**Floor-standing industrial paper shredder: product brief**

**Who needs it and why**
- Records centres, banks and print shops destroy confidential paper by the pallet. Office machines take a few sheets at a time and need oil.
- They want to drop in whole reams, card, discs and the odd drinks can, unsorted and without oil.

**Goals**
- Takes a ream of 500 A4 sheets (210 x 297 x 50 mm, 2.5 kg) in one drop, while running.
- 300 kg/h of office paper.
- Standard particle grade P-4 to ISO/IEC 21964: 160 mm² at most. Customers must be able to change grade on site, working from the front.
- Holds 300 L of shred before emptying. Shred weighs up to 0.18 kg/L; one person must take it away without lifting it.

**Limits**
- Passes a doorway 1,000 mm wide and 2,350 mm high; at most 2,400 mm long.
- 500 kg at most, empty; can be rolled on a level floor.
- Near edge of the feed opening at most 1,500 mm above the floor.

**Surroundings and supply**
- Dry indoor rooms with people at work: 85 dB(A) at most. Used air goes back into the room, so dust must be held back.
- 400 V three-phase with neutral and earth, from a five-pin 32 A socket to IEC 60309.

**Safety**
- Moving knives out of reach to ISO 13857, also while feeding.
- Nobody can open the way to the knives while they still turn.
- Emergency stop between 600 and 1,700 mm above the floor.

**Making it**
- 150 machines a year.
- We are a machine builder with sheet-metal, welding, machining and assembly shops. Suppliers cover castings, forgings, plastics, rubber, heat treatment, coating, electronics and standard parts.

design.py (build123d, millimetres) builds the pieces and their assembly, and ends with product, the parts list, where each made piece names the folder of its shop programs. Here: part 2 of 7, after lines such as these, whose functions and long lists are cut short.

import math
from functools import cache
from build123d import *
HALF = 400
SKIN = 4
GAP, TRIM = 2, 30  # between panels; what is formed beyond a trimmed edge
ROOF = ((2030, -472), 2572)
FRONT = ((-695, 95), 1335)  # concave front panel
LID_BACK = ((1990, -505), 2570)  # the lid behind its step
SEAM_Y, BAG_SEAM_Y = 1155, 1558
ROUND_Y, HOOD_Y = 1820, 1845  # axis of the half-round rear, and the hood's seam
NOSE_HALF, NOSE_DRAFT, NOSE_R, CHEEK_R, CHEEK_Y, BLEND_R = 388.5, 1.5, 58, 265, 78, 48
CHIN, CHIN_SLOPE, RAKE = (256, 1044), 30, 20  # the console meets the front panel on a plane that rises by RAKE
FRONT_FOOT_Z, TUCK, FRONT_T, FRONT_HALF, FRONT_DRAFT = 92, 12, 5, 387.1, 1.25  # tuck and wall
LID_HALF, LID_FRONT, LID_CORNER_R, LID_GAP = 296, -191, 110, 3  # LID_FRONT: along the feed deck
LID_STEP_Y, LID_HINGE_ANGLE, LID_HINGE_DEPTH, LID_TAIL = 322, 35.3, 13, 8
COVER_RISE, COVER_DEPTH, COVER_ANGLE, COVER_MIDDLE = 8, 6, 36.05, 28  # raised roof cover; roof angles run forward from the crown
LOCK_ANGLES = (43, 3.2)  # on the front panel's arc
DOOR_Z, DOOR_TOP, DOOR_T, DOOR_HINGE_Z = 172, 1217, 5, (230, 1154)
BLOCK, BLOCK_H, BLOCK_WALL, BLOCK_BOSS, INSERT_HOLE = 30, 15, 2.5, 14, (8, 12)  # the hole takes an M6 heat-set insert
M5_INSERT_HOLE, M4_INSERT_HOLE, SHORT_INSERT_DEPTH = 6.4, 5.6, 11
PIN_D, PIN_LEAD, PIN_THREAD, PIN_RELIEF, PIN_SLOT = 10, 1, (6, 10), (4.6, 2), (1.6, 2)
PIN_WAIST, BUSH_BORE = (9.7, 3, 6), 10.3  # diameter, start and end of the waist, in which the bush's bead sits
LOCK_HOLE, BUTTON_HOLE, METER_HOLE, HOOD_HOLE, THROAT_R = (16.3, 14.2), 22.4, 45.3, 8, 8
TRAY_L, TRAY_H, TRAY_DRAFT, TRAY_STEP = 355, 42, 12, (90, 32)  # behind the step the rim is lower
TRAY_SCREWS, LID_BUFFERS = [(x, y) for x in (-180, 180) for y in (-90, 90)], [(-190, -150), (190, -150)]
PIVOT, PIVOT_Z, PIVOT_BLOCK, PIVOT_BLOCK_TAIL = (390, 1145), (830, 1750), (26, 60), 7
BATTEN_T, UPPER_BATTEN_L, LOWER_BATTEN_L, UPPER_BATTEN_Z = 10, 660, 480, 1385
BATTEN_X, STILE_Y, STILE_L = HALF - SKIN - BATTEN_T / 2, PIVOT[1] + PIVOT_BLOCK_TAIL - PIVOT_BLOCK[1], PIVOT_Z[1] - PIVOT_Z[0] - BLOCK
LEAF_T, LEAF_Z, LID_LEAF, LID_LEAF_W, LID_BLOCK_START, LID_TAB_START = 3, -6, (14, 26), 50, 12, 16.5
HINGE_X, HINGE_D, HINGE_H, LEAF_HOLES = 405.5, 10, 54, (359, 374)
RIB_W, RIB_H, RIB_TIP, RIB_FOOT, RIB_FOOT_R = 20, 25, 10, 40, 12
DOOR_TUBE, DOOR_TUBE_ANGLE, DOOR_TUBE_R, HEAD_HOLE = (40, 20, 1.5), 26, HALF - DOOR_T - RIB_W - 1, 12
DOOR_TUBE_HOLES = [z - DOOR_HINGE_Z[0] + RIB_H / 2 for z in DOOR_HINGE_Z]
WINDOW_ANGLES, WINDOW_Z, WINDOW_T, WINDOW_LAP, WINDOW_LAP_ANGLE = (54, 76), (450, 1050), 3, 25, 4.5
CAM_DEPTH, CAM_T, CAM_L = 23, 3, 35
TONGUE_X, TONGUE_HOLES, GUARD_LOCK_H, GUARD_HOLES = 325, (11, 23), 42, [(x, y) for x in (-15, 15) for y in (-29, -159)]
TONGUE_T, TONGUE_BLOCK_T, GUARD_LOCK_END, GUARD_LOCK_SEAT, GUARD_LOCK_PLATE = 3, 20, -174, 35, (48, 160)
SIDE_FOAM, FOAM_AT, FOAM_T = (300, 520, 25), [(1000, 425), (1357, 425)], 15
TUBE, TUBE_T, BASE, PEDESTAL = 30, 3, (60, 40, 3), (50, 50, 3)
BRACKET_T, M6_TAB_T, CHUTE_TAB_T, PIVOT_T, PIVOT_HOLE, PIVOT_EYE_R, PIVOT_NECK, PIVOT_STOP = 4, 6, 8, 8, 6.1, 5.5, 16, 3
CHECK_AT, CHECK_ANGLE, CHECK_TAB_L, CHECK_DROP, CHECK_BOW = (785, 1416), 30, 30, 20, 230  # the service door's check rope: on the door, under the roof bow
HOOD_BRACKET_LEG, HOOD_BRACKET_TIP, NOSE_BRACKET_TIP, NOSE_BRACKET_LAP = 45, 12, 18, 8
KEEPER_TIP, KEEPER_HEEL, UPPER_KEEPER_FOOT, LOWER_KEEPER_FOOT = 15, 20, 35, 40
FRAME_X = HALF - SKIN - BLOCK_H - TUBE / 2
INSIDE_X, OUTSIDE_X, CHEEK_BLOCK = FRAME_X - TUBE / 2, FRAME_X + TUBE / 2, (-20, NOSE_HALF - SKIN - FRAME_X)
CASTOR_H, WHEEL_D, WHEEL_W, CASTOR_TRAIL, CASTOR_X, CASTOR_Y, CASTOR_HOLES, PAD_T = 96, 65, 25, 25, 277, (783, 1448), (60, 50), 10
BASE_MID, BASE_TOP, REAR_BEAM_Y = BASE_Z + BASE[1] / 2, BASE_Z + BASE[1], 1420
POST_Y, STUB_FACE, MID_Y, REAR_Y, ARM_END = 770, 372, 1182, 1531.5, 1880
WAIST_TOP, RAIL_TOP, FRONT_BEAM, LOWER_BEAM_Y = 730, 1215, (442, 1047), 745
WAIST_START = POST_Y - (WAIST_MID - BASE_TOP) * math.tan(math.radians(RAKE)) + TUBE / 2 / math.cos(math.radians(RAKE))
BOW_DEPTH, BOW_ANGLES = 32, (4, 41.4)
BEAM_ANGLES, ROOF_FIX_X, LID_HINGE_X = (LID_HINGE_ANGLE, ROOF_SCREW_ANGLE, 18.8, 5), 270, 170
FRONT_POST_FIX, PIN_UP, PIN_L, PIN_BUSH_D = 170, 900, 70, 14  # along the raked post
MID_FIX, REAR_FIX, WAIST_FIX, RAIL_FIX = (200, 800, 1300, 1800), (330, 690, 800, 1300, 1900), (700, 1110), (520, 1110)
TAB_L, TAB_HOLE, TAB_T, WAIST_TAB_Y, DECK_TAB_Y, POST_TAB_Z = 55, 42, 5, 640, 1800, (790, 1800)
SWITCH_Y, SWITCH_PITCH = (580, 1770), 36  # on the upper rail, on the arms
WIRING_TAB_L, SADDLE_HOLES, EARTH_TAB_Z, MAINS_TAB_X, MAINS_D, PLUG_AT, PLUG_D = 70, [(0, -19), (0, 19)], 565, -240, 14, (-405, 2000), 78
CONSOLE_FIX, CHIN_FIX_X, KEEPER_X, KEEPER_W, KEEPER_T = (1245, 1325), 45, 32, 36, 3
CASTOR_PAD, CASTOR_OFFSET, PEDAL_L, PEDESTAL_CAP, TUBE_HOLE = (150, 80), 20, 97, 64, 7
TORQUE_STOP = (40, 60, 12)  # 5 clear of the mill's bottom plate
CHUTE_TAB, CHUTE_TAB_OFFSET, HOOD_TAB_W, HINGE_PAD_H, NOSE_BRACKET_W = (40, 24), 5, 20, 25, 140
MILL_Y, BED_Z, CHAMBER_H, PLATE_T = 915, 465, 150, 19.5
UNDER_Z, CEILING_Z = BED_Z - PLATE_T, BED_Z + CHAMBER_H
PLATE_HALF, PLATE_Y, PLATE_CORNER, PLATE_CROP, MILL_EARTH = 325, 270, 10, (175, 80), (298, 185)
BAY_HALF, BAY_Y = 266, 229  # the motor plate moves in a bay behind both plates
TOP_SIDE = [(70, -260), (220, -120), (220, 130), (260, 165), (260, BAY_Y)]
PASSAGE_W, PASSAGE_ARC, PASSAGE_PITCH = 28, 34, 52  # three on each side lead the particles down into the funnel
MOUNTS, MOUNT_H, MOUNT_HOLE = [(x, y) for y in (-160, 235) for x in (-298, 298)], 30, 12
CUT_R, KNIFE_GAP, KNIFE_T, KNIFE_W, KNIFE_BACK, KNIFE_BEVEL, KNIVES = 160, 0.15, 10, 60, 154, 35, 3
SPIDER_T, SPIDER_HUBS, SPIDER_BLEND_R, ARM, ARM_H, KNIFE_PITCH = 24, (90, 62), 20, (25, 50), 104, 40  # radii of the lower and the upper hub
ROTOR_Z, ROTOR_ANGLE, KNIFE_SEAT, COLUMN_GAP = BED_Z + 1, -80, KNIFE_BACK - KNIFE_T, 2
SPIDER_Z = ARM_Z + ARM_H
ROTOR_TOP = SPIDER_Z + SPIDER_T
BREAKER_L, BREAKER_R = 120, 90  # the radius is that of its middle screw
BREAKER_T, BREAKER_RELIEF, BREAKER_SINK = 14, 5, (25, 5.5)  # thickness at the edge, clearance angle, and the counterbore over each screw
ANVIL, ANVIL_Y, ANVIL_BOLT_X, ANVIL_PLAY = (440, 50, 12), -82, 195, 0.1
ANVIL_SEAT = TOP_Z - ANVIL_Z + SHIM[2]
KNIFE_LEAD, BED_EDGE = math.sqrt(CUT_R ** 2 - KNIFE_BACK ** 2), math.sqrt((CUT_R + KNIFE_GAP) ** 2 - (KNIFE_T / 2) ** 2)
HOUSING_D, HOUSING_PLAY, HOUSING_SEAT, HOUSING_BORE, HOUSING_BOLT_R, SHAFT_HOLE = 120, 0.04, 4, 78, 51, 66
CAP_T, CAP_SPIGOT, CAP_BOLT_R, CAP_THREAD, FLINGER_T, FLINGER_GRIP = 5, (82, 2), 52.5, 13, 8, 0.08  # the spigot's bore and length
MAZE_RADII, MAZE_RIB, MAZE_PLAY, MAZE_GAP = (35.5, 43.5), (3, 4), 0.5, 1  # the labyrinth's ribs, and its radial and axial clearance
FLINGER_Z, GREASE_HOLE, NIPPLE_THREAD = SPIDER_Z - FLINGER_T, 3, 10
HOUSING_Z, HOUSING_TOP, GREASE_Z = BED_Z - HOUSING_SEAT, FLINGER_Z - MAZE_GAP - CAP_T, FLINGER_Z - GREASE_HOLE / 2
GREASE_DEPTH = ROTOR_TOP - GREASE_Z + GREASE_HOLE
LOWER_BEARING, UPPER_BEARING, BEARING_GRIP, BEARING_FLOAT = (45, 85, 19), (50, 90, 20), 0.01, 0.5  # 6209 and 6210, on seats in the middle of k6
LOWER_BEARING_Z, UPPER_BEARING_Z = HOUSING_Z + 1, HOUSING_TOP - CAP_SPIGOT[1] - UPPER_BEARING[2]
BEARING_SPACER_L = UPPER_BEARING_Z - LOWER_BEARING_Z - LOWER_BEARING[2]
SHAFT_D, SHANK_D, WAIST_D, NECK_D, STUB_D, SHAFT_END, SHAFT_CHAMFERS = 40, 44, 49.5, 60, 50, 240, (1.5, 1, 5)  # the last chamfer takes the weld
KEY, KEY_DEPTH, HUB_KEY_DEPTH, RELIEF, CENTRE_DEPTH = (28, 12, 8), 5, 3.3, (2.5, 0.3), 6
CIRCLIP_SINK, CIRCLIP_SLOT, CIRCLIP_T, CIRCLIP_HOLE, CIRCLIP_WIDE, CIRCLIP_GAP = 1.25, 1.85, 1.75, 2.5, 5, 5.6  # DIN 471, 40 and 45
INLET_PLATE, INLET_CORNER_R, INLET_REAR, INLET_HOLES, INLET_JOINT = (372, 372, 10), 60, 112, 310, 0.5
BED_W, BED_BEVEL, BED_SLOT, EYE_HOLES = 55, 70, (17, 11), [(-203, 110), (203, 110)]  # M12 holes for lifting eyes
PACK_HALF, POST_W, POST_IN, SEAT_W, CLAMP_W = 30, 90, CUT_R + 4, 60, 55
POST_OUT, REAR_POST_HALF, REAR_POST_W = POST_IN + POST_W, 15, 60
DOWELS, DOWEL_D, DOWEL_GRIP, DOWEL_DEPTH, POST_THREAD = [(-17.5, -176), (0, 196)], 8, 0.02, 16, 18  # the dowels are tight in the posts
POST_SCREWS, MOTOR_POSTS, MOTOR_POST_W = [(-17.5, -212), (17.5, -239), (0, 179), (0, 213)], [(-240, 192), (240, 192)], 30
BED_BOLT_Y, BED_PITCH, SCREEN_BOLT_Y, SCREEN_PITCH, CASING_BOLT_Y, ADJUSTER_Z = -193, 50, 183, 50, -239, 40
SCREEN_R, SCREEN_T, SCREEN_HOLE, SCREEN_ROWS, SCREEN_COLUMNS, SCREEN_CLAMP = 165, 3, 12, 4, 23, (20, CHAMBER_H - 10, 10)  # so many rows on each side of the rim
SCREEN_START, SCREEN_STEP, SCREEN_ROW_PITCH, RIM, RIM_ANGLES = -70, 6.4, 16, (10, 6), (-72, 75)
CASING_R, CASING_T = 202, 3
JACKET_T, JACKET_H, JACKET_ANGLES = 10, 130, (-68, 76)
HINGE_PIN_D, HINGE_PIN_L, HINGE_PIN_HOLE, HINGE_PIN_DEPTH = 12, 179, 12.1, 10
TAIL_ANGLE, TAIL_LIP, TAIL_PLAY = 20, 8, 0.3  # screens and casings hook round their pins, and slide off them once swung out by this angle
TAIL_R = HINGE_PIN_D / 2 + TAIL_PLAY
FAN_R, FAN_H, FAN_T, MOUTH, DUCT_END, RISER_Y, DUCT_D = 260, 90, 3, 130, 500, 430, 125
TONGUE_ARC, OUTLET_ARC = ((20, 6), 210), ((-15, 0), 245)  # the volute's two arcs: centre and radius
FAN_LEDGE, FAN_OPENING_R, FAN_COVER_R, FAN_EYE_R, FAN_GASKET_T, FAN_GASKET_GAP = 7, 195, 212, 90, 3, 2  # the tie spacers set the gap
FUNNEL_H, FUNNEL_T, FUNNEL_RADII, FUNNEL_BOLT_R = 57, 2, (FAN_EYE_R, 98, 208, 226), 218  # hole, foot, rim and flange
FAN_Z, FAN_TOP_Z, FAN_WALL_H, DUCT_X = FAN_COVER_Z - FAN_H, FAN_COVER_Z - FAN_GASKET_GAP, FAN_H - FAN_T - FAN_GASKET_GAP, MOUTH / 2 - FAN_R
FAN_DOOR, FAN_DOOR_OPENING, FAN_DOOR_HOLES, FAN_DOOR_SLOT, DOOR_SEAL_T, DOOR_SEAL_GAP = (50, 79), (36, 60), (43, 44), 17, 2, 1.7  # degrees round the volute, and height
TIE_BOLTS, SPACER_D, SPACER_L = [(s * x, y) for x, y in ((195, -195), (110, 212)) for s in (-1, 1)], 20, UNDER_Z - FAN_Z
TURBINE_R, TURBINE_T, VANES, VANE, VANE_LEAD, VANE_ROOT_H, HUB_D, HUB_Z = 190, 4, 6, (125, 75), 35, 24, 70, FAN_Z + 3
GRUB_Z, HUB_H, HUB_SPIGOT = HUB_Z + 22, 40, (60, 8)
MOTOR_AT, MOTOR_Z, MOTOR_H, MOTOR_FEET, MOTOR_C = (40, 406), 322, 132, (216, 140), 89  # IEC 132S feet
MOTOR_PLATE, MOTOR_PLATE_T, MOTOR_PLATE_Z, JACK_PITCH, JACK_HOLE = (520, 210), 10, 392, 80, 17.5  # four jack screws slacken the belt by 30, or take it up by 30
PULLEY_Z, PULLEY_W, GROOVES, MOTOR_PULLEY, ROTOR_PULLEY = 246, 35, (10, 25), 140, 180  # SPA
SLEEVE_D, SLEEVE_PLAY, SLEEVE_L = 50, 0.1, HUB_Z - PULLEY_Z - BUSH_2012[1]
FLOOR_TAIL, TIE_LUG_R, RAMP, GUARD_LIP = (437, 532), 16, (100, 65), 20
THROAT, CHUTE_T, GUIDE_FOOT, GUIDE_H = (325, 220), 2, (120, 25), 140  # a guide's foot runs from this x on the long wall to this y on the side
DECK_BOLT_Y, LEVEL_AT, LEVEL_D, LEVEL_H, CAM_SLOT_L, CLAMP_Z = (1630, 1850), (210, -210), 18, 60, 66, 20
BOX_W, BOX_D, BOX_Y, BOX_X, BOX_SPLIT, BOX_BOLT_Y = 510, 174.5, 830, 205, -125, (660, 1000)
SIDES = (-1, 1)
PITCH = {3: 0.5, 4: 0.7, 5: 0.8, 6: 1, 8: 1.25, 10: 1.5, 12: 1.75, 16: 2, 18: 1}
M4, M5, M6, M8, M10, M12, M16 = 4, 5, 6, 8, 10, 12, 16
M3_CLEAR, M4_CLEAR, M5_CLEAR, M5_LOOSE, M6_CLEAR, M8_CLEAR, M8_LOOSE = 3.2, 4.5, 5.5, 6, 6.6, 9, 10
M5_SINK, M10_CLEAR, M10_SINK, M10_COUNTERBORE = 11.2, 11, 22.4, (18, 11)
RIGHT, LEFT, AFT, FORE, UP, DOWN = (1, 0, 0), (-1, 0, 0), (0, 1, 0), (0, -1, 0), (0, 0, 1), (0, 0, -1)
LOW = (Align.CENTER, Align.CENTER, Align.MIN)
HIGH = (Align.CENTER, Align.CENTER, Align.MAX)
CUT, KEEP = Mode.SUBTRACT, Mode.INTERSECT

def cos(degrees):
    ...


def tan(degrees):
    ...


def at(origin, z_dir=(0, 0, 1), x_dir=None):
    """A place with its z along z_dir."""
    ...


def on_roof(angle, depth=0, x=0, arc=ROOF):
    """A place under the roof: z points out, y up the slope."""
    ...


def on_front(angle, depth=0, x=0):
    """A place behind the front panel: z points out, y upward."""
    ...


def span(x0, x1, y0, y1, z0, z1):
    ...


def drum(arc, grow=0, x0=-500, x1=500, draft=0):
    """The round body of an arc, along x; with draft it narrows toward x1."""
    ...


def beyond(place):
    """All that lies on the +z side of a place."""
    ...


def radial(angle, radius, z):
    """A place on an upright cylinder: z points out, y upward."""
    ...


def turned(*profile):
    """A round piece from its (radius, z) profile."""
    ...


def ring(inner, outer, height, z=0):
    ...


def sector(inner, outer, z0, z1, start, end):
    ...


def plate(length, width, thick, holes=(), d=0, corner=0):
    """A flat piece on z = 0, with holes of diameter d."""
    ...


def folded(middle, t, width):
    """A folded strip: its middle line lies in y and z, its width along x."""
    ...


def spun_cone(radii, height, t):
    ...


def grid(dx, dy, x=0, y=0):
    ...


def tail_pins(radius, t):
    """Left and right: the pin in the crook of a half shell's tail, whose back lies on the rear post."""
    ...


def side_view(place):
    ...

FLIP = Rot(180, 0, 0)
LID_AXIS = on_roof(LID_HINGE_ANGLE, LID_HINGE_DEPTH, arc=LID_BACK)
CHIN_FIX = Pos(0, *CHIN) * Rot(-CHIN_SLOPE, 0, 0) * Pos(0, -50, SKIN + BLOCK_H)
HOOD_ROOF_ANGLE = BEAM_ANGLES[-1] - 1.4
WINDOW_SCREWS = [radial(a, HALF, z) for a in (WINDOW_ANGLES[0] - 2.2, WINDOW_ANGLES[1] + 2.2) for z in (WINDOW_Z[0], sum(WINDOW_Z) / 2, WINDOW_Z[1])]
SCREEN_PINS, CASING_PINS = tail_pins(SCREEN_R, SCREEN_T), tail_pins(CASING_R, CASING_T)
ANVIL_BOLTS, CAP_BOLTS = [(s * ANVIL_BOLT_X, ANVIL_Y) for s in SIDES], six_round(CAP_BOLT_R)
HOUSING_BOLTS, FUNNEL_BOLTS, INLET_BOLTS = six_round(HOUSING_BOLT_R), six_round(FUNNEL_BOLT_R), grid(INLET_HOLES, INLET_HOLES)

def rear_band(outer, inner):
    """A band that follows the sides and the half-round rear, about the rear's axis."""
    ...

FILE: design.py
def make_bag_window():
    (low, high), (start, finish) = WINDOW_Z, WINDOW_ANGLES
    with BuildPart() as pane:
        add(sector(HALF - DOOR_T - WINDOW_T, HALF - DOOR_T, low - WINDOW_LAP, high + WINDOW_LAP, start - WINDOW_LAP_ANGLE, finish + WINDOW_LAP_ANGLE))
        with Locations(*WINDOW_SCREWS):
            Cylinder(M5_LOOSE / 2, 4 * DOOR_T, mode=CUT)
    return pane.part


def make_door_rib():  # stiffens a bag door and takes its hinge
    inside, end = HALF - DOOR_T, BAG_SEAM_Y + LEAF_T / 2 - ROUND_Y
    with BuildPart() as rib:
        extrude(rear_band(inside, inside - RIB_W), amount=RIB_H / 2, both=True)
        add(span(RIB_TIP, HALF, end, HALF, -RIB_H, RIB_H), mode=KEEP)
        add(span(INSIDE_X, inside, end, end + RIB_FOOT, -RIB_H / 2, RIB_H / 2))
        fillet(rib.edges().filter_by(Axis.Z).sort_by_distance((inside - RIB_W, end + RIB_FOOT, 0))[0], RIB_FOOT_R)
        with Locations(*[at((x, end, 0), FORE) for x in LEAF_HOLES]):
            Hole(M5_INSERT_HOLE / 2, INSERT_HOLE[1])
        with Locations(radial(DOOR_TUBE_ANGLE, DOOR_TUBE_R, 0) * FLIP):
            Box(2 * DOOR_TUBE[0], RIB_H, RIB_W / 2, align=HIGH)  # flat seat of the door tube
            Hole(INSERT_HOLE[0] / 2, 2 * RIB_W)
    return rib.part


def make_door_tube():  # joins a bag door's two ribs, so that the door can't twist
    with BuildPart() as bar:
        add(tube(sum(DOOR_TUBE_HOLES), DOOR_TUBE, through=[(z, TUBE_HOLE) for z in DOOR_TUBE_HOLES]))
        with Locations(*[at((0, 0, z), FORE) for z in DOOR_TUBE_HOLES]):
            Cylinder(HEAD_HOLE / 2, DOOR_TUBE[1], align=LOW, mode=CUT)  # the screws' heads pass the inner wall
    return bar.part


def make_fixing_block():  # a cored pad with a ribbed boss
    with BuildPart() as block:
        with BuildSketch(Plane.XY.offset(-BLOCK_H)):
            RectangleRounded(BLOCK, BLOCK, BLOCK_WALL + 1)
        extrude(amount=BLOCK_H, taper=1)
        with BuildSketch(Plane.YX) as cells:
            Rectangle(BLOCK - 2 * BLOCK_WALL, BLOCK - 2 * BLOCK_WALL)
            Circle(BLOCK_BOSS / 2, mode=CUT)
            for turn in (0, 90):
                Rectangle(BLOCK, 0.6 * BLOCK_WALL, rotation=turn, mode=CUT)
            fillet(cells.vertices(), 1.2)
        extrude(amount=INSERT_HOLE[1], taper=1, mode=CUT)
        with BuildSketch(Plane.YX):
            Circle(INSERT_HOLE[0] / 2)
        extrude(amount=INSERT_HOLE[1], taper=0.5, mode=CUT)
        fillet(block.edges().filter_by_position(Axis.Z, -INSERT_HOLE[1] - 0.1, 0.1 - INSERT_HOLE[1]), 0.7)
    return block.part


def make_cover_block():
    with BuildPart() as block:
        Box(BLOCK, BLOCK, BLOCK_H + COVER_RISE, align=HIGH)
        Hole(INSERT_HOLE[0] / 2, INSERT_HOLE[1])
    return block.part


def make_rest_block():
    with BuildPart() as block:
        Box(BLOCK, BLOCK, BLOCK_H, align=HIGH)
    return block.part


def make_cheek_block():  # glued by its side to a drafted wall
    with BuildPart() as block:
        Box(-2 * CHEEK_BLOCK[0], BLOCK, BLOCK_H, align=HIGH)
        add(beyond(Pos(CHEEK_BLOCK[1], 0, 0) * Rot(0, 90 + NOSE_DRAFT, 0)), mode=CUT)
        Hole(INSERT_HOLE[0] / 2, INSERT_HOLE[1])
    return block.part


def make_pivot_block():
    with BuildPart() as block:
        with BuildSketch():
            with Locations((HALF - SKIN - PIVOT[0], PIVOT_BLOCK_TAIL)):
                Rectangle(*PIVOT_BLOCK, align=Align.MAX)
        extrude(amount=BLOCK)
        with Locations(FLIP):
            Hole(M5_INSERT_HOLE / 2, INSERT_HOLE[1])
    return block.part


def batten(length):
    """A stiffener that is cemented inside the service door; it runs along z."""
    with BuildPart() as bar:
        with BuildSketch():
            Rectangle(BATTEN_T, BLOCK)
        extrude(amount=length)
    return bar.part


def make_door_stile():  # from one pivot block to the other
    return batten(STILE_L)


def make_upper_door_batten():
    return batten(UPPER_BATTEN_L)


def make_lower_door_batten():
    return batten(LOWER_BATTEN_L)


def make_lid_block():
    with BuildPart() as block:
        with BuildSketch(Plane.XY.offset(LEAF_Z)):
            with Locations((0, -LID_BLOCK_START)):
                Rectangle(LID_LEAF_W, BLOCK, align=(Align.CENTER, Align.MAX))
        extrude(amount=BLOCK)
        add(drum(((0, LID_HINGE_DEPTH - LID_BACK[1]), LID_BACK[1]), -SKIN), mode=KEEP)
        with Locations(*[Pos(s * LID_LEAF[0], -LID_LEAF[1], LEAF_Z) * FLIP for s in SIDES]):
            Hole(M5_INSERT_HOLE / 2, SHORT_INSERT_DEPTH)
    return block.part


def make_tongue_block():
    with BuildPart() as block:
        with BuildSketch():
            with Locations((0, -TONGUE_T / 2)):
                Rectangle(BLOCK, TONGUE_BLOCK_T, align=(Align.CENTER, Align.MAX))
        extrude(amount=-BLOCK)
        with Locations(*[at((0, -TONGUE_T / 2, -z), AFT) for z in TONGUE_HOLES]):
            Hole(M4_INSERT_HOLE / 2, SHORT_INSERT_DEPTH)
    return block.part


def waisted(radius):
    d, start, end = PIN_WAIST
    return [(radius, start - 1), (d / 2, start), (d / 2, end), (radius, end + 1)]


def make_panel_pin():  # the front panel hangs on two
    with BuildPart() as pin:
        add(turned((0, 0), (PIN_D / 2, 0), *waisted(PIN_D / 2), (PIN_D / 2, PIN_L), (0, PIN_L)))
        Cylinder(PIN_THREAD[0] / 2, PIN_THREAD[1], align=HIGH)
        chamfer(pin.edges().sort_by(Axis.Z)[-1], PIN_LEAD)
        chamfer(pin.edges().sort_by(Axis.Z)[0], 0.5)
        add(ring(PIN_RELIEF[0] / 2, PIN_D, -PIN_RELIEF[1]), mode=CUT)
        with Locations((0, 0, PIN_L)):
            Box(2 * PIN_D, *PIN_SLOT, align=HIGH, mode=CUT)
    return pin.part


def tray_body(grow):
    margin = grow * tan(45 - TRAY_DRAFT / 2)
    with BuildPart() as body:
        with BuildSketch(Plane.XY.offset(-grow)) as floor:
            with Locations((0, LID_FRONT - margin)):
                Rectangle(2 * (LID_HALF + margin), TRAY_L + 2 * margin, align=(Align.CENTER, Align.MIN))
            fillet(floor.vertices().group_by(Axis.Y)[0], LID_CORNER_R + margin)
            fillet(floor.vertices().group_by(Axis.Y)[-1], 30 + margin)
        extrude(amount=TRAY_H + grow + TRIM, taper=-TRAY_DRAFT)
        fillet(body.edges().group_by(Axis.Z)[0], 10 + grow)
    return body.part


def make_feed_tray():
    with BuildPart() as tray:
        add(tray_body(SKIN))
        add(tray_body(0), mode=CUT)
        add(beyond(Pos(0, 0, TRAY_H)), mode=CUT)
        add(span(-HALF, HALF, TRAY_STEP[0], TRAY_L, TRAY_STEP[1], TRAY_H), mode=CUT)
        with BuildSketch():
            RectangleRounded(*THROAT, THROAT_R)
            with Locations(*TRAY_SCREWS, *LID_BUFFERS):
                Circle(M6_CLEAR / 2)
        extrude(amount=-SKIN, mode=CUT)
    return tray.part


def make_side_foam():
    return plate(*SIDE_FOAM)


def make_front_foam():
    return sector(FRONT[1] + FRONT_T, FRONT[1] + FRONT_T + FOAM_T, -285, 285, 11, 39)


# ---------------------------------------------------------------- Chassis

def tube(length, size=(TUBE, TUBE, TUBE_T), across=(), through=(), mitres=(0, 0)):
    """Box section along z. across, through: (z, diameter) of holes along x and along y; mitres rise toward +y."""
    w, h, t = size
    with BuildPart() as bar:
        with BuildSketch(Plane.XY.offset(-h)):
            RectangleRounded(w, h, 1.5 * t)
            RectangleRounded(w - 2 * t, h - 2 * t, t / 2, mode=CUT)
        extrude(amount=length + 2 * h)
        split(bisect_by=Plane(Rot(mitres[0], 0, 0)))
        split(bisect_by=Plane(Pos(0, 0, length) * Rot(mitres[1], 0, 0)), keep=Keep.BOTTOM)
        for holes, way in ((across, (1, 0, 0)), (through, (0, 1, 0))):
            for z, d in holes:
                with Locations(at((0, 0, z), way)):
                    Cylinder(d / 2, 2 * w, mode=CUT)
    return bar.part


def post(y, foot, holes=()):
    """An upright from the height foot to the underside of the roof bow."""
    radius = ROOF[1] - BOW_DEPTH - TUBE
    angle = math.degrees(math.asin((ROOF[0][0] - y) / radius))
    return tube(ROOF[0][1] + radius * cos(angle) - foot - 0.06, across=[(z - foot, TUBE_HOLE) for z in holes], mitres=(0, angle))


BASE_START, BASE_END = MILL_Y + MOUNTS[0][1] - BASE[0] / 2, REAR_Y + TUBE / 2
BASE_CLEAR, HINGE_PAD_T = OUTSIDE_X - BASE[0], BAG_SEAM_Y - LEAF_T / 2 - BASE_END
PEDESTAL_TOP = UNDER_Z - MOUNT_H - PAD_T


def make_base_rail():
    return tube(BASE_END - BASE_START, BASE)


def make_base_beam():
    return tube(2 * BASE_CLEAR, BASE)


def make_castor_pad():
    return plate(*CASTOR_PAD, PAD_T, grid(*CASTOR_HOLES, x=-CASTOR_OFFSET), M8, corner=5)


def make_pedestal():
    return tube(PEDESTAL_TOP - BASE_TOP, PEDESTAL)


def make_pedestal_cap():
    return plate(PEDESTAL_CAP, PEDESTAL_CAP, PAD_T, [(0, 0)], M10, corner=4)


def make_torque_stop():  # catches the mill when a jam throws it round on its rubber mounts
    return plate(*TORQUE_STOP, corner=4)


def make_front_post():
    return tube((RAIL_TOP - TUBE - BASE_TOP) / cos(RAKE), across=[(FRONT_POST_FIX, TUBE_HOLE)], through=[(PIN_UP, PIN_BUSH_D)], mitres=(-RAKE, -RAKE))


def make_mid_post():
    return post(MID_Y, BASE_TOP, MID_FIX)


def make_rear_post():
    return post(REAR_Y, BASE_TOP, REAR_FIX)


def make_console_post():
    with BuildPart() as bar:
        add(post(STUB_FACE + TUBE / 2, RAIL_TOP))
        with Locations(*[at((0, 0, z - RAIL_TOP), (0, 1, 0)) for z in CONSOLE_FIX]):
            Cylinder(TUBE_HOLE / 2, 2 * TUBE, mode=CUT)
    return bar.part


def make_waist_rail():
    return tube(MID_Y - TUBE / 2 - WAIST_START, across=[(y - WAIST_START, TUBE_HOLE) for y in WAIST_FIX],
                through=[(y - WAIST_START, TUBE_HOLE) for y in BOX_BOLT_Y], mitres=(RAKE, 0))


def switch_holes(y):
    return [(y + s * SWITCH_PITCH / 2, M4_CLEAR) for s in SIDES]


def make_upper_rail():
    return tube(MID_Y - TUBE / 2 - STUB_FACE, across=[(y - STUB_FACE, TUBE_HOLE) for y in RAIL_FIX] + switch_holes(SWITCH_Y[0] - STUB_FACE),
                through=[(y - STUB_FACE, TUBE_HOLE) for y in BOX_BOLT_Y])


def make_link_rail():
    return tube(REAR_Y - MID_Y - TUBE)


def make_deck_arm():
    return tube(ARM_END - BASE_END, across=switch_holes(SWITCH_Y[1] - BASE_END), through=[(y - BASE_END, TUBE_HOLE) for y in DECK_BOLT_Y])


def make_roof_bow():  # rolled tube, about the roof's centre
    with BuildPart() as bow:
        with BuildSketch(Plane.XZ.rotated((BOW_ANGLES[0], 0, 0))):
            with Locations((0, ROOF[1] - BOW_DEPTH - TUBE / 2)):
                RectangleRounded(TUBE, TUBE, 1.5 * TUBE_T)
                RectangleRounded(TUBE - 2 * TUBE_T, TUBE - 2 * TUBE_T, TUBE_T / 2, mode=CUT)
        revolve(axis=Axis.X, revolution_arc=BOW_ANGLES[1] - BOW_ANGLES[0])
    return bow.part


def make_roof_beam():
    return tube(2 * INSIDE_X, through=[(INSIDE_X + s * ROOF_FIX_X, TUBE_HOLE) for s in SIDES])


def make_cross_beam():
    return tube(2 * INSIDE_X)


def make_shell_tab():
    return plate(TUBE, TAB_L, TAB_T, [(0, TAB_HOLE - TAB_L / 2)], TUBE_HOLE)


def make_wiring_tab():  # takes two earth screws, or the mains cable's saddle
    return plate(TUBE, WIRING_TAB_L, M6_TAB_T, SADDLE_HOLES, M6)


def make_hood_tab():
    return plate(HOOD_TAB_W, TAB_L, M6_TAB_T, [(0, TAB_HOLE - TAB_L / 2)], M6)


def make_hood_bracket():
    seat = on_roof(BEAM_ANGLES[-1]).inverse() * on_roof(HOOD_ROOF_ANGLE, SKIN + M6_TAB_T / 2 + 0.1) * Rot(0.4, 0, 0)
    (y, z), web = side_view(seat), (TUBE + M6_TAB_T) / 2
    with BuildPart() as bracket:
        add(folded([(web, -HOOD_BRACKET_LEG), (web, z - (y - web) * tan(seat.orientation.X)), side_view(seat * Pos(0, HOOD_BRACKET_TIP, 0))], M6_TAB_T, TUBE))
        with Locations(seat):
            Cylinder(M6 / 2, 2 * M6_TAB_T, mode=CUT)
    return bracket.part


def make_check_tab():
    return plate(HOOD_TAB_W, CHECK_TAB_L, M6_TAB_T, [(0, CHECK_TAB_L / 2 - CHECK_DROP)], M6)


def make_chute_tab():
    return plate(*CHUTE_TAB, CHUTE_TAB_T, [(CHUTE_TAB_OFFSET, 0)], M8)


def make_lid_hinge_tab():
    beam = (LID_AXIS.inverse() * on_roof(BEAM_ANGLES[0])).position.Y - TUBE / 2
    with BuildPart() as tab:
        with BuildSketch(Plane.XY.offset(LEAF_Z)):
            with Locations((0, LID_TAB_START)):
                Rectangle(LID_LEAF_W, beam - LID_TAB_START, align=(Align.CENTER, Align.MIN))
        extrude(amount=TAB_T)
        with Locations(*[(s * LID_LEAF[0], LID_LEAF[1]) for s in SIDES]):
            Hole(M5 / 2)
    return tab.part


def make_door_hinge_pad():
    return plate(TUBE, HINGE_PAD_H, HINGE_PAD_T, [(x - FRAME_X, 0) for x in LEAF_HOLES], M5)


def make_pivot_bracket():  # its notch lets the service door open to 90 degrees
    inside, post_face, skin = INSIDE_X - PIVOT[0], MID_Y - TUBE / 2 - PIVOT[1], HALF - SKIN - PIVOT[0]
    with BuildPart() as bracket:
        with BuildSketch():
            Polygon((inside, post_face), (inside, -PIVOT_NECK), (-PIVOT_NECK, -PIVOT_NECK), (0, -PIVOT_EYE_R), (0, PIVOT_EYE_R),
                    (-PIVOT_STOP, skin), (-PIVOT_NECK, skin), (-PIVOT_NECK, post_face), align=None)
            Circle(PIVOT_EYE_R)
            Circle(PIVOT_HOLE / 2, mode=CUT)
        extrude(amount=-PIVOT_T)
    return bracket.part


def make_guard_lock_plate():
    with BuildPart() as piece:
        with BuildSketch():
            with Locations((0, GUARD_LOCK_END)):
                Rectangle(*GUARD_LOCK_PLATE, align=(Align.CENTER, Align.MIN))
        extrude(amount=-TAB_T)
        with Locations(*GUARD_HOLES):
            Hole(M5 / 2)
    return piece.part


def make_nose_bracket():
    level, tip = FRONT_BEAM[1] + (TUBE + BRACKET_T) / 2, side_view(CHIN_FIX * Pos(0, -NOSE_BRACKET_TIP, BRACKET_T / 2))
    with BuildPart() as bracket:
        add(folded([tip, (tip[0] + (tip[1] - level) / tan(CHIN_SLOPE), level), (FRONT_BEAM[0] + NOSE_BRACKET_LAP, level)], BRACKET_T, NOSE_BRACKET_W))
        with Locations(*[CHIN_FIX * Pos(s * CHIN_FIX_X, 0, 0) for s in SIDES]):
            Cylinder(TUBE_HOLE / 2, 20, mode=CUT)
    return bracket.part


def make_upper_keeper():
    seat, level = on_front(LOCK_ANGLES[0], CAM_DEPTH - KEEPER_T / 2), FRONT_BEAM[1] + (TUBE - KEEPER_T) / 2
    y, z = side_view(seat * Pos(0, KEEPER_HEEL, 0))
    knee = y + (level - z) / tan(LOCK_ANGLES[0])
    return folded([side_view(seat * Pos(0, -KEEPER_TIP, 0)), (y, z), (knee, level), (knee + UPPER_KEEPER_FOOT, level)], KEEPER_T, KEEPER_W)


def make_lower_keeper():
    (y, z), level = side_view(on_front(LOCK_ANGLES[1], CAM_DEPTH - KEEPER_T / 2) * Pos(0, KEEPER_TIP, 0)), BASE_TOP + KEEPER_T / 2
    return folded([(y, z), (y + (z - level) * tan(LOCK_ANGLES[1]), level), (BASE_START + LOWER_KEEPER_FOOT, level)], KEEPER_T, KEEPER_W)


# ---------------------------------------------------------------- Mill and turbine

MOTOR_BOLTS = [(MOTOR_AT[0] + x, MOTOR_Z + MOTOR_C + MOTOR_FEET[1] / 2 + z) for x, z in grid(*MOTOR_FEET)]
KEYS = (HUB_Z + 18, PULLEY_Z + 16)
# The shaft's steps from below, as (diameter, z of the upper end), and those of them that are ground
SHAFT_STEPS = [(SHAFT_D, HUB_Z + HUB_H), (SHANK_D, LOWER_BEARING_Z - 7), (LOWER_BEARING[0] + BEARING_GRIP, LOWER_BEARING_Z + LOWER_BEARING[2] + 1), (WAIST_D, UPPER_BEARING_Z),
               (UPPER_BEARING[0] + BEARING_GRIP, UPPER_BEARING_Z + UPPER_BEARING[2]), (NECK_D, SPIDER_Z), (STUB_D, ROTOR_TOP)]
JOURNALS, CIRCLIPS = SHAFT_STEPS[:-1:2], [(SHAFT_D, PULLEY_Z), (LOWER_BEARING[0], LOWER_BEARING_Z)]
BREAKER_SCREWS = [(BREAKER_R + k * KNIFE_PITCH, 0) for k in (-1, 0, 1)]
FAN_DOOR_AXIS = Pos(*OUTLET_ARC[0], FAN_WALL_H / 2) * Rot(0, 0, -90)
FAN_DOOR_STUDS = [radial(a, OUTLET_ARC[1], z) for a, z in grid(*FAN_DOOR_HOLES)]
BED_L, BED_SLOTS = CHAMBER_H - 1, [(k * BED_PITCH, -BED_BOLT_Y - BED_EDGE) for k in (-1, 0, 1)]
KNIFE_L, KNIFE_HOLES = ROTOR_TOP - ROTOR_Z - 1, [(k * KNIFE_PITCH, KNIFE_LEAD) for k in (-1, 0, 1)]


def countersink(size=M10_SINK, hole=M10_CLEAR):
    """For an ISO 10642 screw."""
    return turned((0, 0), (size / 2, 0), (hole / 2, (hole - size) / 2), (hole / 2, -20), (0, -20))


def tap_drill(d):
    return round(d - PITCH[d], 1)


def blind_hole(d, depth, drill, drilled):
    """A hole under z = 0, tapped or reamed to d, that ends in the drill's point."""
    return turned((0, 0), (d / 2, 0), (d / 2, -depth), (drill / 2, -depth), (drill / 2, -drilled), (0, -drilled - drill / 2 * tan(20)))


def tapped_hole(d, depth):
    return blind_hole(d, depth, tap_drill(d), depth + 3 * PITCH[d])


def bottom_outline():
    side = [(PLATE_HALF - PLATE_CROP[0], -PLATE_Y), (PLATE_HALF, PLATE_CROP[1] - PLATE_Y), (PLATE_HALF, PLATE_Y), (BAY_HALF, PLATE_Y), (BAY_HALF, BAY_Y)]
    with BuildSketch() as outline:
        Polygon(*side, *[(-x, y) for x, y in side[::-1]], align=None)
        fillet(outline.vertices(), PLATE_CORNER)
        for start in [half + k * PASSAGE_PITCH - PASSAGE_ARC / 2 for half in (0, 180) for k in (-1, 0, 1)]:
            SlotArc(Edge.make_circle((SCREEN_R + SCREEN_T + CASING_R) / 2, start_angle=start, end_angle=start + PASSAGE_ARC), PASSAGE_W, mode=CUT)
        Circle(SHAFT_HOLE / 2, mode=CUT)
    return outline.sketch


def make_bottom_plate():
    with BuildPart() as piece:
        extrude(bottom_outline(), amount=PLATE_T)
        for places, d in ((HOUSING_BOLTS, M8_CLEAR), (MOUNTS, MOUNT_HOLE), ([*FUNNEL_BOLTS, MILL_EARTH], M6), (DOWELS, DOWEL_D)):
            with Locations(*places):
                Hole(d / 2)
        with Locations((0, 0, PLATE_T)):
            Cylinder(HOUSING_D / 2, HOUSING_SEAT, align=HIGH, mode=CUT)  # register of the bearing housing
        with Locations(*[(*p, PLATE_T) for p in SCREEN_PINS + CASING_PINS]):
            Cylinder(HINGE_PIN_HOLE / 2, HINGE_PIN_DEPTH, align=HIGH, mode=CUT)
        with Locations(*[Pos(*p) * FLIP for p in POST_SCREWS + MOTOR_POSTS], *[Pos(*p, PLATE_T) for p in TIE_BOLTS]):
            add(countersink(), mode=CUT)
    return piece.part


def top_outline():
    with BuildSketch() as outline:
        Polygon(*TOP_SIDE, *[(-x, y) for x, y in TOP_SIDE[::-1]], align=None)
        fillet(outline.vertices(), PLATE_CORNER)
        Circle(SCREEN_R, mode=CUT)
    return outline.sketch

def make_top_plate():
    with BuildPart() as piece:
        extrude(top_outline(), amount=PLATE_T)
        for places, d in ((SCREEN_PINS + CASING_PINS, HINGE_PIN_HOLE), (INLET_BOLTS + ANVIL_BOLTS, M10), (EYE_HOLES, M12), (DOWELS, DOWEL_D)):
            with Locations(*places):
                Hole(d / 2)
        with Locations(*[(*p, PLATE_T) for p in POST_SCREWS + MOTOR_POSTS]):
            add(countersink(), mode=CUT)
        with Locations((0, ANVIL_Y, PLATE_T)):
            Box(2 * PLATE_HALF, ANVIL[1] + ANVIL_PLAY, ANVIL_SEAT, align=HIGH, mode=CUT)  # seat of the anvil; its front wall takes the cut
    return piece.part


def inlet_part(side):
    """What roofs the chamber before (-1) or behind (1) the anvil, and seats the chute's gasket."""
    with BuildPart() as piece:
        add(plate(*INLET_PLATE, INLET_BOLTS, M10_CLEAR, INLET_CORNER_R))
        with BuildSketch():
            Circle(SCREEN_R)
            Rectangle(2 * SCREEN_R, SCREEN_R, align=(Align.CENTER, Align.MAX))
            with Locations((0, ANVIL_Y)):
                Rectangle(INLET_PLATE[0], INLET_REAR - ANVIL_Y, align=(Align.CENTER, Align.MIN), mode=KEEP)
        extrude(amount=INLET_PLATE[2], mode=CUT)
        split(bisect_by=Plane(at((0, ANVIL_Y + side * (ANVIL[1] / 2 + INLET_JOINT), 0), (0, side, 0))))
    return piece.part


def make_inlet_plate():
    return inlet_part(1)


def make_inlet_cover():  # with it off, the anvil comes out to the front
    return inlet_part(-1)


def make_breaker_anvil():  # the breaker knives shear a stack against its lower rear edge; ground square, it is turned to give four edges
    return plate(*ANVIL, [(x, 0) for x, _ in ANVIL_BOLTS], M10_CLEAR)


def post_ends(places):
    return [at((*p, s * CHAMBER_H / 2), (0, 0, s)) for p in places for s in SIDES]


def crossways(y, pitch, count, x=0, side=1):
    """A column of places that point along x, about the middle of the chamber."""
    return [at((x, y, (k - (count - 1) / 2) * pitch), (side, 0, 0)) for k in range(count)]


def mill_post(half, y, width, screws, dowel):
    """A post of bright flat bar; two screws and a dowel hold each end to its plate."""
    with BuildPart() as piece:
        add(span(-half, half, y, y + width, -CHAMBER_H / 2, CHAMBER_H / 2))
        with Locations(*post_ends(screws)):
            add(tapped_hole(M10, POST_THREAD), mode=CUT)
        with Locations(*post_ends([dowel])):
            add(blind_hole(DOWEL_D - DOWEL_GRIP, DOWEL_DEPTH, DOWEL_D - 0.2, DOWEL_DEPTH + 2), mode=CUT)
    return piece.part


def make_knife_post():
    with BuildPart() as piece:
        add(mill_post(PACK_HALF, -POST_OUT, POST_W, POST_SCREWS[:2], DOWELS[0]))
        add(span(-KNIFE_T / 2, PACK_HALF, -POST_IN - SEAT_W, 0, -CHAMBER_H, CHAMBER_H), mode=CUT)  # seat of the bed knife and its clamp bar
        with Locations(*crossways(BED_BOLT_Y, BED_PITCH, 3)):
            Hole(M10 / 2)
        with Locations(*crossways(-SCREEN_BOLT_Y, SCREEN_PITCH, 2)):
            Hole(M8 / 2)
        with Locations(*[at((s * PACK_HALF, CASING_BOLT_Y, 0), (s, 0, 0)) for s in SIDES]):
            add(tapped_hole(M8, POST_THREAD), mode=CUT)
        with Locations(*[at((0, -POST_OUT, s * ADJUSTER_Z), FORE) for s in SIDES]):
            Cylinder(M8 / 2, POST_W - SEAT_W, align=HIGH, mode=CUT)
    return piece.part


def blade(length, width, bevel):
    """A knife on its flat face, with the cutting edge along x."""
    with BuildPart() as knife:
        with BuildSketch(Plane.YZ):
            Polygon((0, 0), (width, 0), (width, KNIFE_T), (KNIFE_T / tan(bevel), KNIFE_T), align=None)
        extrude(amount=length / 2, both=True)
    return knife.part


def make_bed_knife():
    with BuildPart() as knife:
        add(blade(BED_L, BED_W, BED_BEVEL))
        with BuildSketch():
            with Locations(*BED_SLOTS):
                SlotOverall(*BED_SLOT, rotation=90)
        extrude(amount=KNIFE_T, mode=CUT)
    return knife.part


def make_knife_clamp_bar():
    with BuildPart() as bar:
        add(span(KNIFE_T / 2, PACK_HALF, -POST_IN - CLAMP_W, -POST_IN, -BED_L / 2, BED_L / 2))
        with Locations(*crossways(BED_BOLT_Y, BED_PITCH, 3, PACK_HALF)):
            CounterBoreHole(M10_CLEAR / 2, M10_COUNTERBORE[0] / 2, M10_COUNTERBORE[1])
        with Locations(*crossways(-SCREEN_BOLT_Y, SCREEN_PITCH, 2)):
            Hole(M8 / 2)
    return bar.part


def make_screen_post():  # its sides keep the tails of screens and casings on their pins
    return mill_post(REAR_POST_HALF, POST_IN, REAR_POST_W, POST_SCREWS[2:], DOWELS[1])


def make_motor_post():  # stands between the plates and takes two jack screws
    with BuildPart() as piece:
        Box(MOTOR_POST_W, MOTOR_POST_W, CHAMBER_H)
        with Locations(*post_ends([(0, 0)])):
            add(tapped_hole(M10, POST_THREAD), mode=CUT)
        with Locations(*[at((0, 0, s * JACK_PITCH / 2), AFT) for s in SIDES]):
            Hole(M16 / 2)
    return piece.part


def half_shell(radius, t, reach, inside):
    """Half a cylinder, with a flange on the knife post out to y = -reach, and a tail that is bent back round its pin at the rear post."""
    pin = Pos(*tail_pins(radius, t)[1]) * Rot(0, 0, -TAIL_ANGLE)
    with BuildPart() as shell:
        with BuildSketch() as section:
            Circle(radius + t)
            Polygon((PACK_HALF, -300), (300, -300), (300, 300), (0, 300), (0, 0), (PACK_HALF, 0), align=None, mode=KEEP)
            with Locations((PACK_HALF, 0)):
                Rectangle(t, reach, align=(Align.MIN, Align.MAX))
            with Locations(pin * Pos(-TAIL_R - t, TAIL_LIP)):
                Rectangle(REAR_POST_W, REAR_POST_W, align=Align.MAX, mode=CUT)
                Rectangle(t, REAR_POST_W, align=(Align.MIN, Align.MAX))
            Circle(radius, mode=CUT)
            for k in (0, t):
                fillet(section.vertices().sort_by_distance((PACK_HALF + k, -math.sqrt((radius + k) ** 2 - (PACK_HALF + k) ** 2)))[0], inside + t - k)
            for bend in (TAIL_R + t, TAIL_R):
                fillet(section.vertices().sort_by_distance((pin * Pos(-bend, -bend)).position)[0], bend)
        extrude(amount=CHAMBER_H / 2 - 0.5, both=True)
    return shell.part


def make_screen_half():  # the P-4 grade of five
    with BuildPart() as screen:
        add(half_shell(SCREEN_R, SCREEN_T, SCREEN_BOLT_Y + SCREEN_CLAMP[0] / 2, 2 * SCREEN_T))
        with Locations(*[radial(SCREEN_START + SCREEN_STEP * (k + row % 2 / 2), SCREEN_R, s * SCREEN_ROW_PITCH * (row + 1))
                         for s in SIDES for row in range(SCREEN_ROWS) for k in range(SCREEN_COLUMNS)]):
            Cylinder(SCREEN_HOLE / 2, 4 * SCREEN_T, mode=CUT)
        with Locations(*crossways(-SCREEN_BOLT_Y, SCREEN_PITCH, 2, PACK_HALF)):
            Cylinder(M8_CLEAR / 2, 10, mode=CUT)
    return screen.part


def make_screen_rim():  # keeps a screen half round
    return sector(SCREEN_R + SCREEN_T, SCREEN_R + SCREEN_T + RIM[0], -RIM[1] / 2, RIM[1] / 2, *RIM_ANGLES)


def make_screen_clamp():
    return plate(*SCREEN_CLAMP, [(0, s * SCREEN_PITCH / 2) for s in SIDES], M8_CLEAR)


def make_casing_half():
    with BuildPart() as casing:
        add(half_shell(CASING_R, CASING_T, POST_OUT, CASING_T))
        with Locations(*crossways(CASING_BOLT_Y, 0, 1, PACK_HALF)):
            Cylinder(M8_CLEAR / 2, 10, mode=CUT)
    return casing.part


def make_casing_foam():
    return sector(CASING_R + CASING_T, CASING_R + CASING_T + JACKET_T, -JACKET_H / 2, JACKET_H / 2, *JACKET_ANGLES)


def make_casing_pin():  # stands in both plates, and stays there when a casing or screen comes off
    with BuildPart() as pin:
        Cylinder(HINGE_PIN_D / 2, HINGE_PIN_L, align=LOW)
        chamfer(pin.edges().filter_by(GeomType.CIRCLE), 1)
    return pin.part


def make_rotor_shaft():  # keyed shaft 40, shaft seats 6209 and 6210; its neck stands on the upper bearing
    with BuildPart() as shaft:
        for (d, top), low in zip(SHAFT_STEPS, [SHAFT_END, *[z for _, z in SHAFT_STEPS]]):
            with Locations((0, 0, low)):
                Cylinder(d / 2, top - low, align=LOW)
        for d, z, width in zip((SHAFT_D, NECK_D, STUB_D), (SHAFT_END, JOURNALS[-1][1], ROTOR_TOP), SHAFT_CHAMFERS):
            chamfer(shaft.edges().filter_by(GeomType.CIRCLE).sort_by_distance((d / 2, 0, z))[0], width)
        with Locations(Pos(0, 0, SHAFT_END), Pos(0, 0, ROTOR_TOP) * FLIP):
            Cone(CENTRE_DEPTH * tan(30), 0, CENTRE_DEPTH, align=LOW, mode=CUT)
        with Locations((0, 0, ROTOR_TOP)):  # grease goes down the middle and out into the labyrinth
            add(blind_hole(M6, NIPPLE_THREAD, tap_drill(M6), GREASE_DEPTH), mode=CUT)
        with Locations(at((0, 0, GREASE_Z), RIGHT)):
            Cylinder(GREASE_HOLE / 2, 2 * NECK_D, mode=CUT)
        for d, z in JOURNALS:
            add(ring(d / 2 - RELIEF[1], NECK_D, -RELIEF[0], z), mode=CUT)
        for d, z in CIRCLIPS:
            add(ring(d / 2 - CIRCLIP_SINK, NECK_D, -CIRCLIP_SLOT, z), mode=CUT)
        with BuildSketch(Plane.YZ.offset(SHAFT_D / 2 - KEY_DEPTH)):
            with Locations(*[(0, z) for z in KEYS]):
                SlotOverall(*KEY[:2], rotation=90)
        extrude(amount=KEY[2], mode=CUT)
    return shaft.part


def make_hub_sleeve():  # carries the turbine on the pulley's bush
    return ring((SHAFT_D + SLEEVE_PLAY) / 2, SLEEVE_D / 2, SLEEVE_L)


def spider_outline(hub, bore, reach=KNIFE_SEAT):
    with BuildSketch() as outline:
        Circle(hub)
        with PolarLocations(reach / 2, KNIVES):
            Rectangle(reach, ARM[1])
        fillet(outline.vertices().sort_by_distance((0, 0))[:2 * KNIVES], SPIDER_BLEND_R)
        Circle(bore / 2, mode=CUT)
    return outline.sketch


def make_lower_spider():  # ties the arms together round the bearing housing, and sweeps the floor
    with BuildPart() as spider:
        extrude(spider_outline(SPIDER_HUBS[0], HOUSING_D + 2 * COLUMN_GAP), amount=SPIDER_T)
    return spider.part


def make_upper_spider():  # hangs the rotor on its shaft, and carries the breaker knives
    with BuildPart() as spider:
        extrude(spider_outline(SPIDER_HUBS[1], STUB_D), amount=SPIDER_T)
        with PolarLocations(0, KNIVES), Locations(*BREAKER_SCREWS):
            Hole(M10 / 2)
    return spider.part


def make_rotor_arm():
    with BuildPart() as arm:
        Box(*ARM, ARM_H)
        with Locations(*crossways(0, KNIFE_PITCH, 3)):
            Cylinder(M10 / 2, 2 * ARM[0], mode=CUT)
    return arm.part


def make_rotor_knife():
    with BuildPart() as knife:
        add(blade(KNIFE_L, KNIFE_W, KNIFE_BEVEL))
        with Locations(*[Pos(*p) * FLIP for p in KNIFE_HOLES]):
            add(countersink(), mode=CUT)
    return knife.part


def make_breaker_knife():  # its back falls away behind the edge, so that a stack meets the edge alone and is drawn in
    with BuildPart() as knife:
        with BuildSketch(Plane.YZ):
            Polygon((0, 0), (KNIFE_W, KNIFE_W * tan(BREAKER_RELIEF)), (KNIFE_W, BREAKER_T), (BREAKER_T / tan(KNIFE_BEVEL + BREAKER_RELIEF), BREAKER_T), align=None)
        extrude(amount=BREAKER_L / 2, both=True)
        with Locations(*[Pos(*p, BREAKER_SINK[1]) * FLIP for p in KNIFE_HOLES]):
            Cylinder(BREAKER_SINK[0] / 2, BREAKER_T, align=LOW, mode=CUT)
            add(countersink(), mode=CUT)
    return knife.part


def make_bearing_housing():  # housing seats 6209 and 6210; the upper bearing holds the rotor both ways, the lower one floats
    with BuildPart() as housing:
        add(ring(HOUSING_BORE / 2, (HOUSING_D - HOUSING_PLAY) / 2, HOUSING_TOP - HOUSING_Z, HOUSING_Z))
        with Locations((0, 0, UPPER_BEARING_Z)):
            Cylinder(UPPER_BEARING[1] / 2, CHAMBER_H, align=LOW, mode=CUT)
        with Locations((0, 0, LOWER_BEARING_Z + LOWER_BEARING[2] + BEARING_FLOAT)):
            Cylinder(LOWER_BEARING[1] / 2, CHAMBER_H, align=HIGH, mode=CUT)
        levels = housing.edges().filter_by(GeomType.CIRCLE).group_by(Axis.Z)
        chamfer(levels[0] + levels[-1], 0.5)
        with Locations(*[Pos(*p, HOUSING_Z) * FLIP for p in HOUSING_BOLTS]):
            add(tapped_hole(M8, POST_THREAD), mode=CUT)
        with Locations(*[(*p, HOUSING_TOP) for p in CAP_BOLTS]):
            add(tapped_hole(M5, CAP_THREAD), mode=CUT)
    return housing.part


def make_bearing_cap():  # holds the upper bearing down; its ribs are the fixed half of the labyrinth
    with BuildPart() as cap:
        add(ring(NECK_D / 2 + MAZE_PLAY, HOUSING_D / 2, CAP_T))
        add(ring(CAP_SPIGOT[0] / 2, (UPPER_BEARING[1] - SLEEVE_PLAY) / 2, -CAP_SPIGOT[1]))
        for r in MAZE_RADII:
            add(ring(r - MAZE_RIB[0] / 2, r + MAZE_RIB[0] / 2, MAZE_RIB[1], CAP_T))
        with Locations(*[(*p, CAP_T) for p in CAP_BOLTS]):
            add(countersink(M5_SINK, M5_CLEAR), mode=CUT)
    return cap.part


def make_flinger():  # pressed on the shaft's neck; its grooves run over the cap's ribs in grease, and touch nothing
    with BuildPart() as flinger:
        add(ring((NECK_D - FLINGER_GRIP) / 2, HOUSING_D / 2, FLINGER_T))
        chamfer(flinger.edges().filter_by(GeomType.CIRCLE).group_by(Axis.Z)[-1].sort_by(SortBy.RADIUS)[0], 1)
        for r in MAZE_RADII:
            add(ring(r - MAZE_RIB[0] / 2 - MAZE_PLAY, r + MAZE_RIB[0] / 2 + MAZE_PLAY, MAZE_RIB[1]), mode=CUT)
    return flinger.part


def make_bearing_spacer():  # between the inner rings, so that the circlip holds both against the neck
    with BuildPart() as spacer:
        add(ring((WAIST_D + SLEEVE_PLAY) / 2, NECK_D / 2, -BEARING_SPACER_L))
        chamfer(spacer.edges().filter_by(GeomType.CIRCLE).group_by(Axis.Z)[-1].sort_by(SortBy.RADIUS)[0], 1)
    return spacer.part


def bent(points, radius, d):
    """A rod, bent at each inner point."""
    with BuildPart() as piece:
        with BuildLine() as path:
            FilletPolyline(*points, radius=radius)
        with BuildSketch(Plane(points[0], z_dir=Vector(points[1]) - Vector(points[0]))):
            Circle(d / 2)
        sweep(path=path.wire())
    return piece.part


def make_turbine_hub():  # keyed hub 40
    bore, spigot, step = SHAFT_D / 2, HUB_SPIGOT[0] / 2, HUB_SPIGOT[1]
    with BuildPart() as hub:
        add(turned((bore, 0), (spigot, 0), (spigot, step), (HUB_D / 2, step), (HUB_D / 2, HUB_H), (bore + 1, HUB_H), (bore, HUB_H - 1)))
        add(span(0, bore + HUB_KEY_DEPTH, -KEY[1] / 2, KEY[1] / 2, 0, HUB_H), mode=CUT)
        with Locations(radial(0, 0, GRUB_Z - HUB_Z)):
            Cylinder(M8 / 2, HUB_D, align=LOW, mode=CUT)
    return hub.part


def make_turbine_disc():
    return ring(HUB_SPIGOT[0] / 2 + 0.15, TURBINE_R, TURBINE_T)


def make_turbine_vane():  # its low root leaves the eye free, and keeps the disc from dishing at speed
    root = HUB_D / 2 - TURBINE_R
    with BuildPart() as vane:
        with BuildSketch(Plane.XZ) as side:
            Polygon((root, 0), (0, 0), (0, VANE[1]), (VANE_LEAD - VANE[0], VANE[1]), (-VANE[0], VANE_ROOT_H), (root, VANE_ROOT_H), align=None)
            fillet(side.vertices().sort_by_distance((-VANE[0], VANE_ROOT_H))[0], VANE_ROOT_H)
        extrude(amount=TURBINE_T / 2, both=True)
    return vane.part


def make_fan_funnel():  # leads air and particles from the plate's passages in to the turbine's eye
    with BuildPart() as funnel:
        add(spun_cone(FUNNEL_RADII, FUNNEL_H, FUNNEL_T))
        with Locations(*FUNNEL_BOLTS):
            Hole(TUBE_HOLE / 2)
    return funnel.part


def make_fan_cover():
    return ring(FAN_EYE_R, FAN_COVER_R, FAN_T)


def volute(grow):
    """The fan's wall in plan, grown outward: from the tongue round both arcs to the end of the duct."""
    (start, small), (middle, large) = TONGUE_ARC, OUTLET_ARC
    with BuildLine() as line:
        first = CenterArc(start, small + grow, 0, math.degrees(math.acos((MOUTH - FAN_R - start[0]) / small)))
        second = CenterArc(middle, large + grow, 180, 180)
        Line(first @ 0, second @ 1)
        tail = Line(second @ 0, (-FAN_R - grow, DUCT_END))
    return line.line, first @ 1, tail @ 1


def fan_outline():
    """Volute and duct with a ledge all round, and a lug for each tie spacer."""
    line, tongue, tail = volute(FAN_LEDGE)
    with BuildSketch() as outline:
        with BuildLine():
            add(line)
            Line(tongue, tail)
        make_face()
        with Locations((DUCT_X, 0)):
            Rectangle(MOUTH + 2 * FAN_LEDGE, DUCT_END, align=(Align.CENTER, Align.MIN))
        with Locations(*TIE_BOLTS):
            Circle(TIE_LUG_R)
        for x, y in TIE_BOLTS:
            with Locations(Pos(x, y) * Rot(0, 0, math.degrees(math.atan2(y, x)))):
                Rectangle(3 * TIE_LUG_R, 2 * TIE_LUG_R, align=(Align.MAX, Align.CENTER))
    return outline.sketch
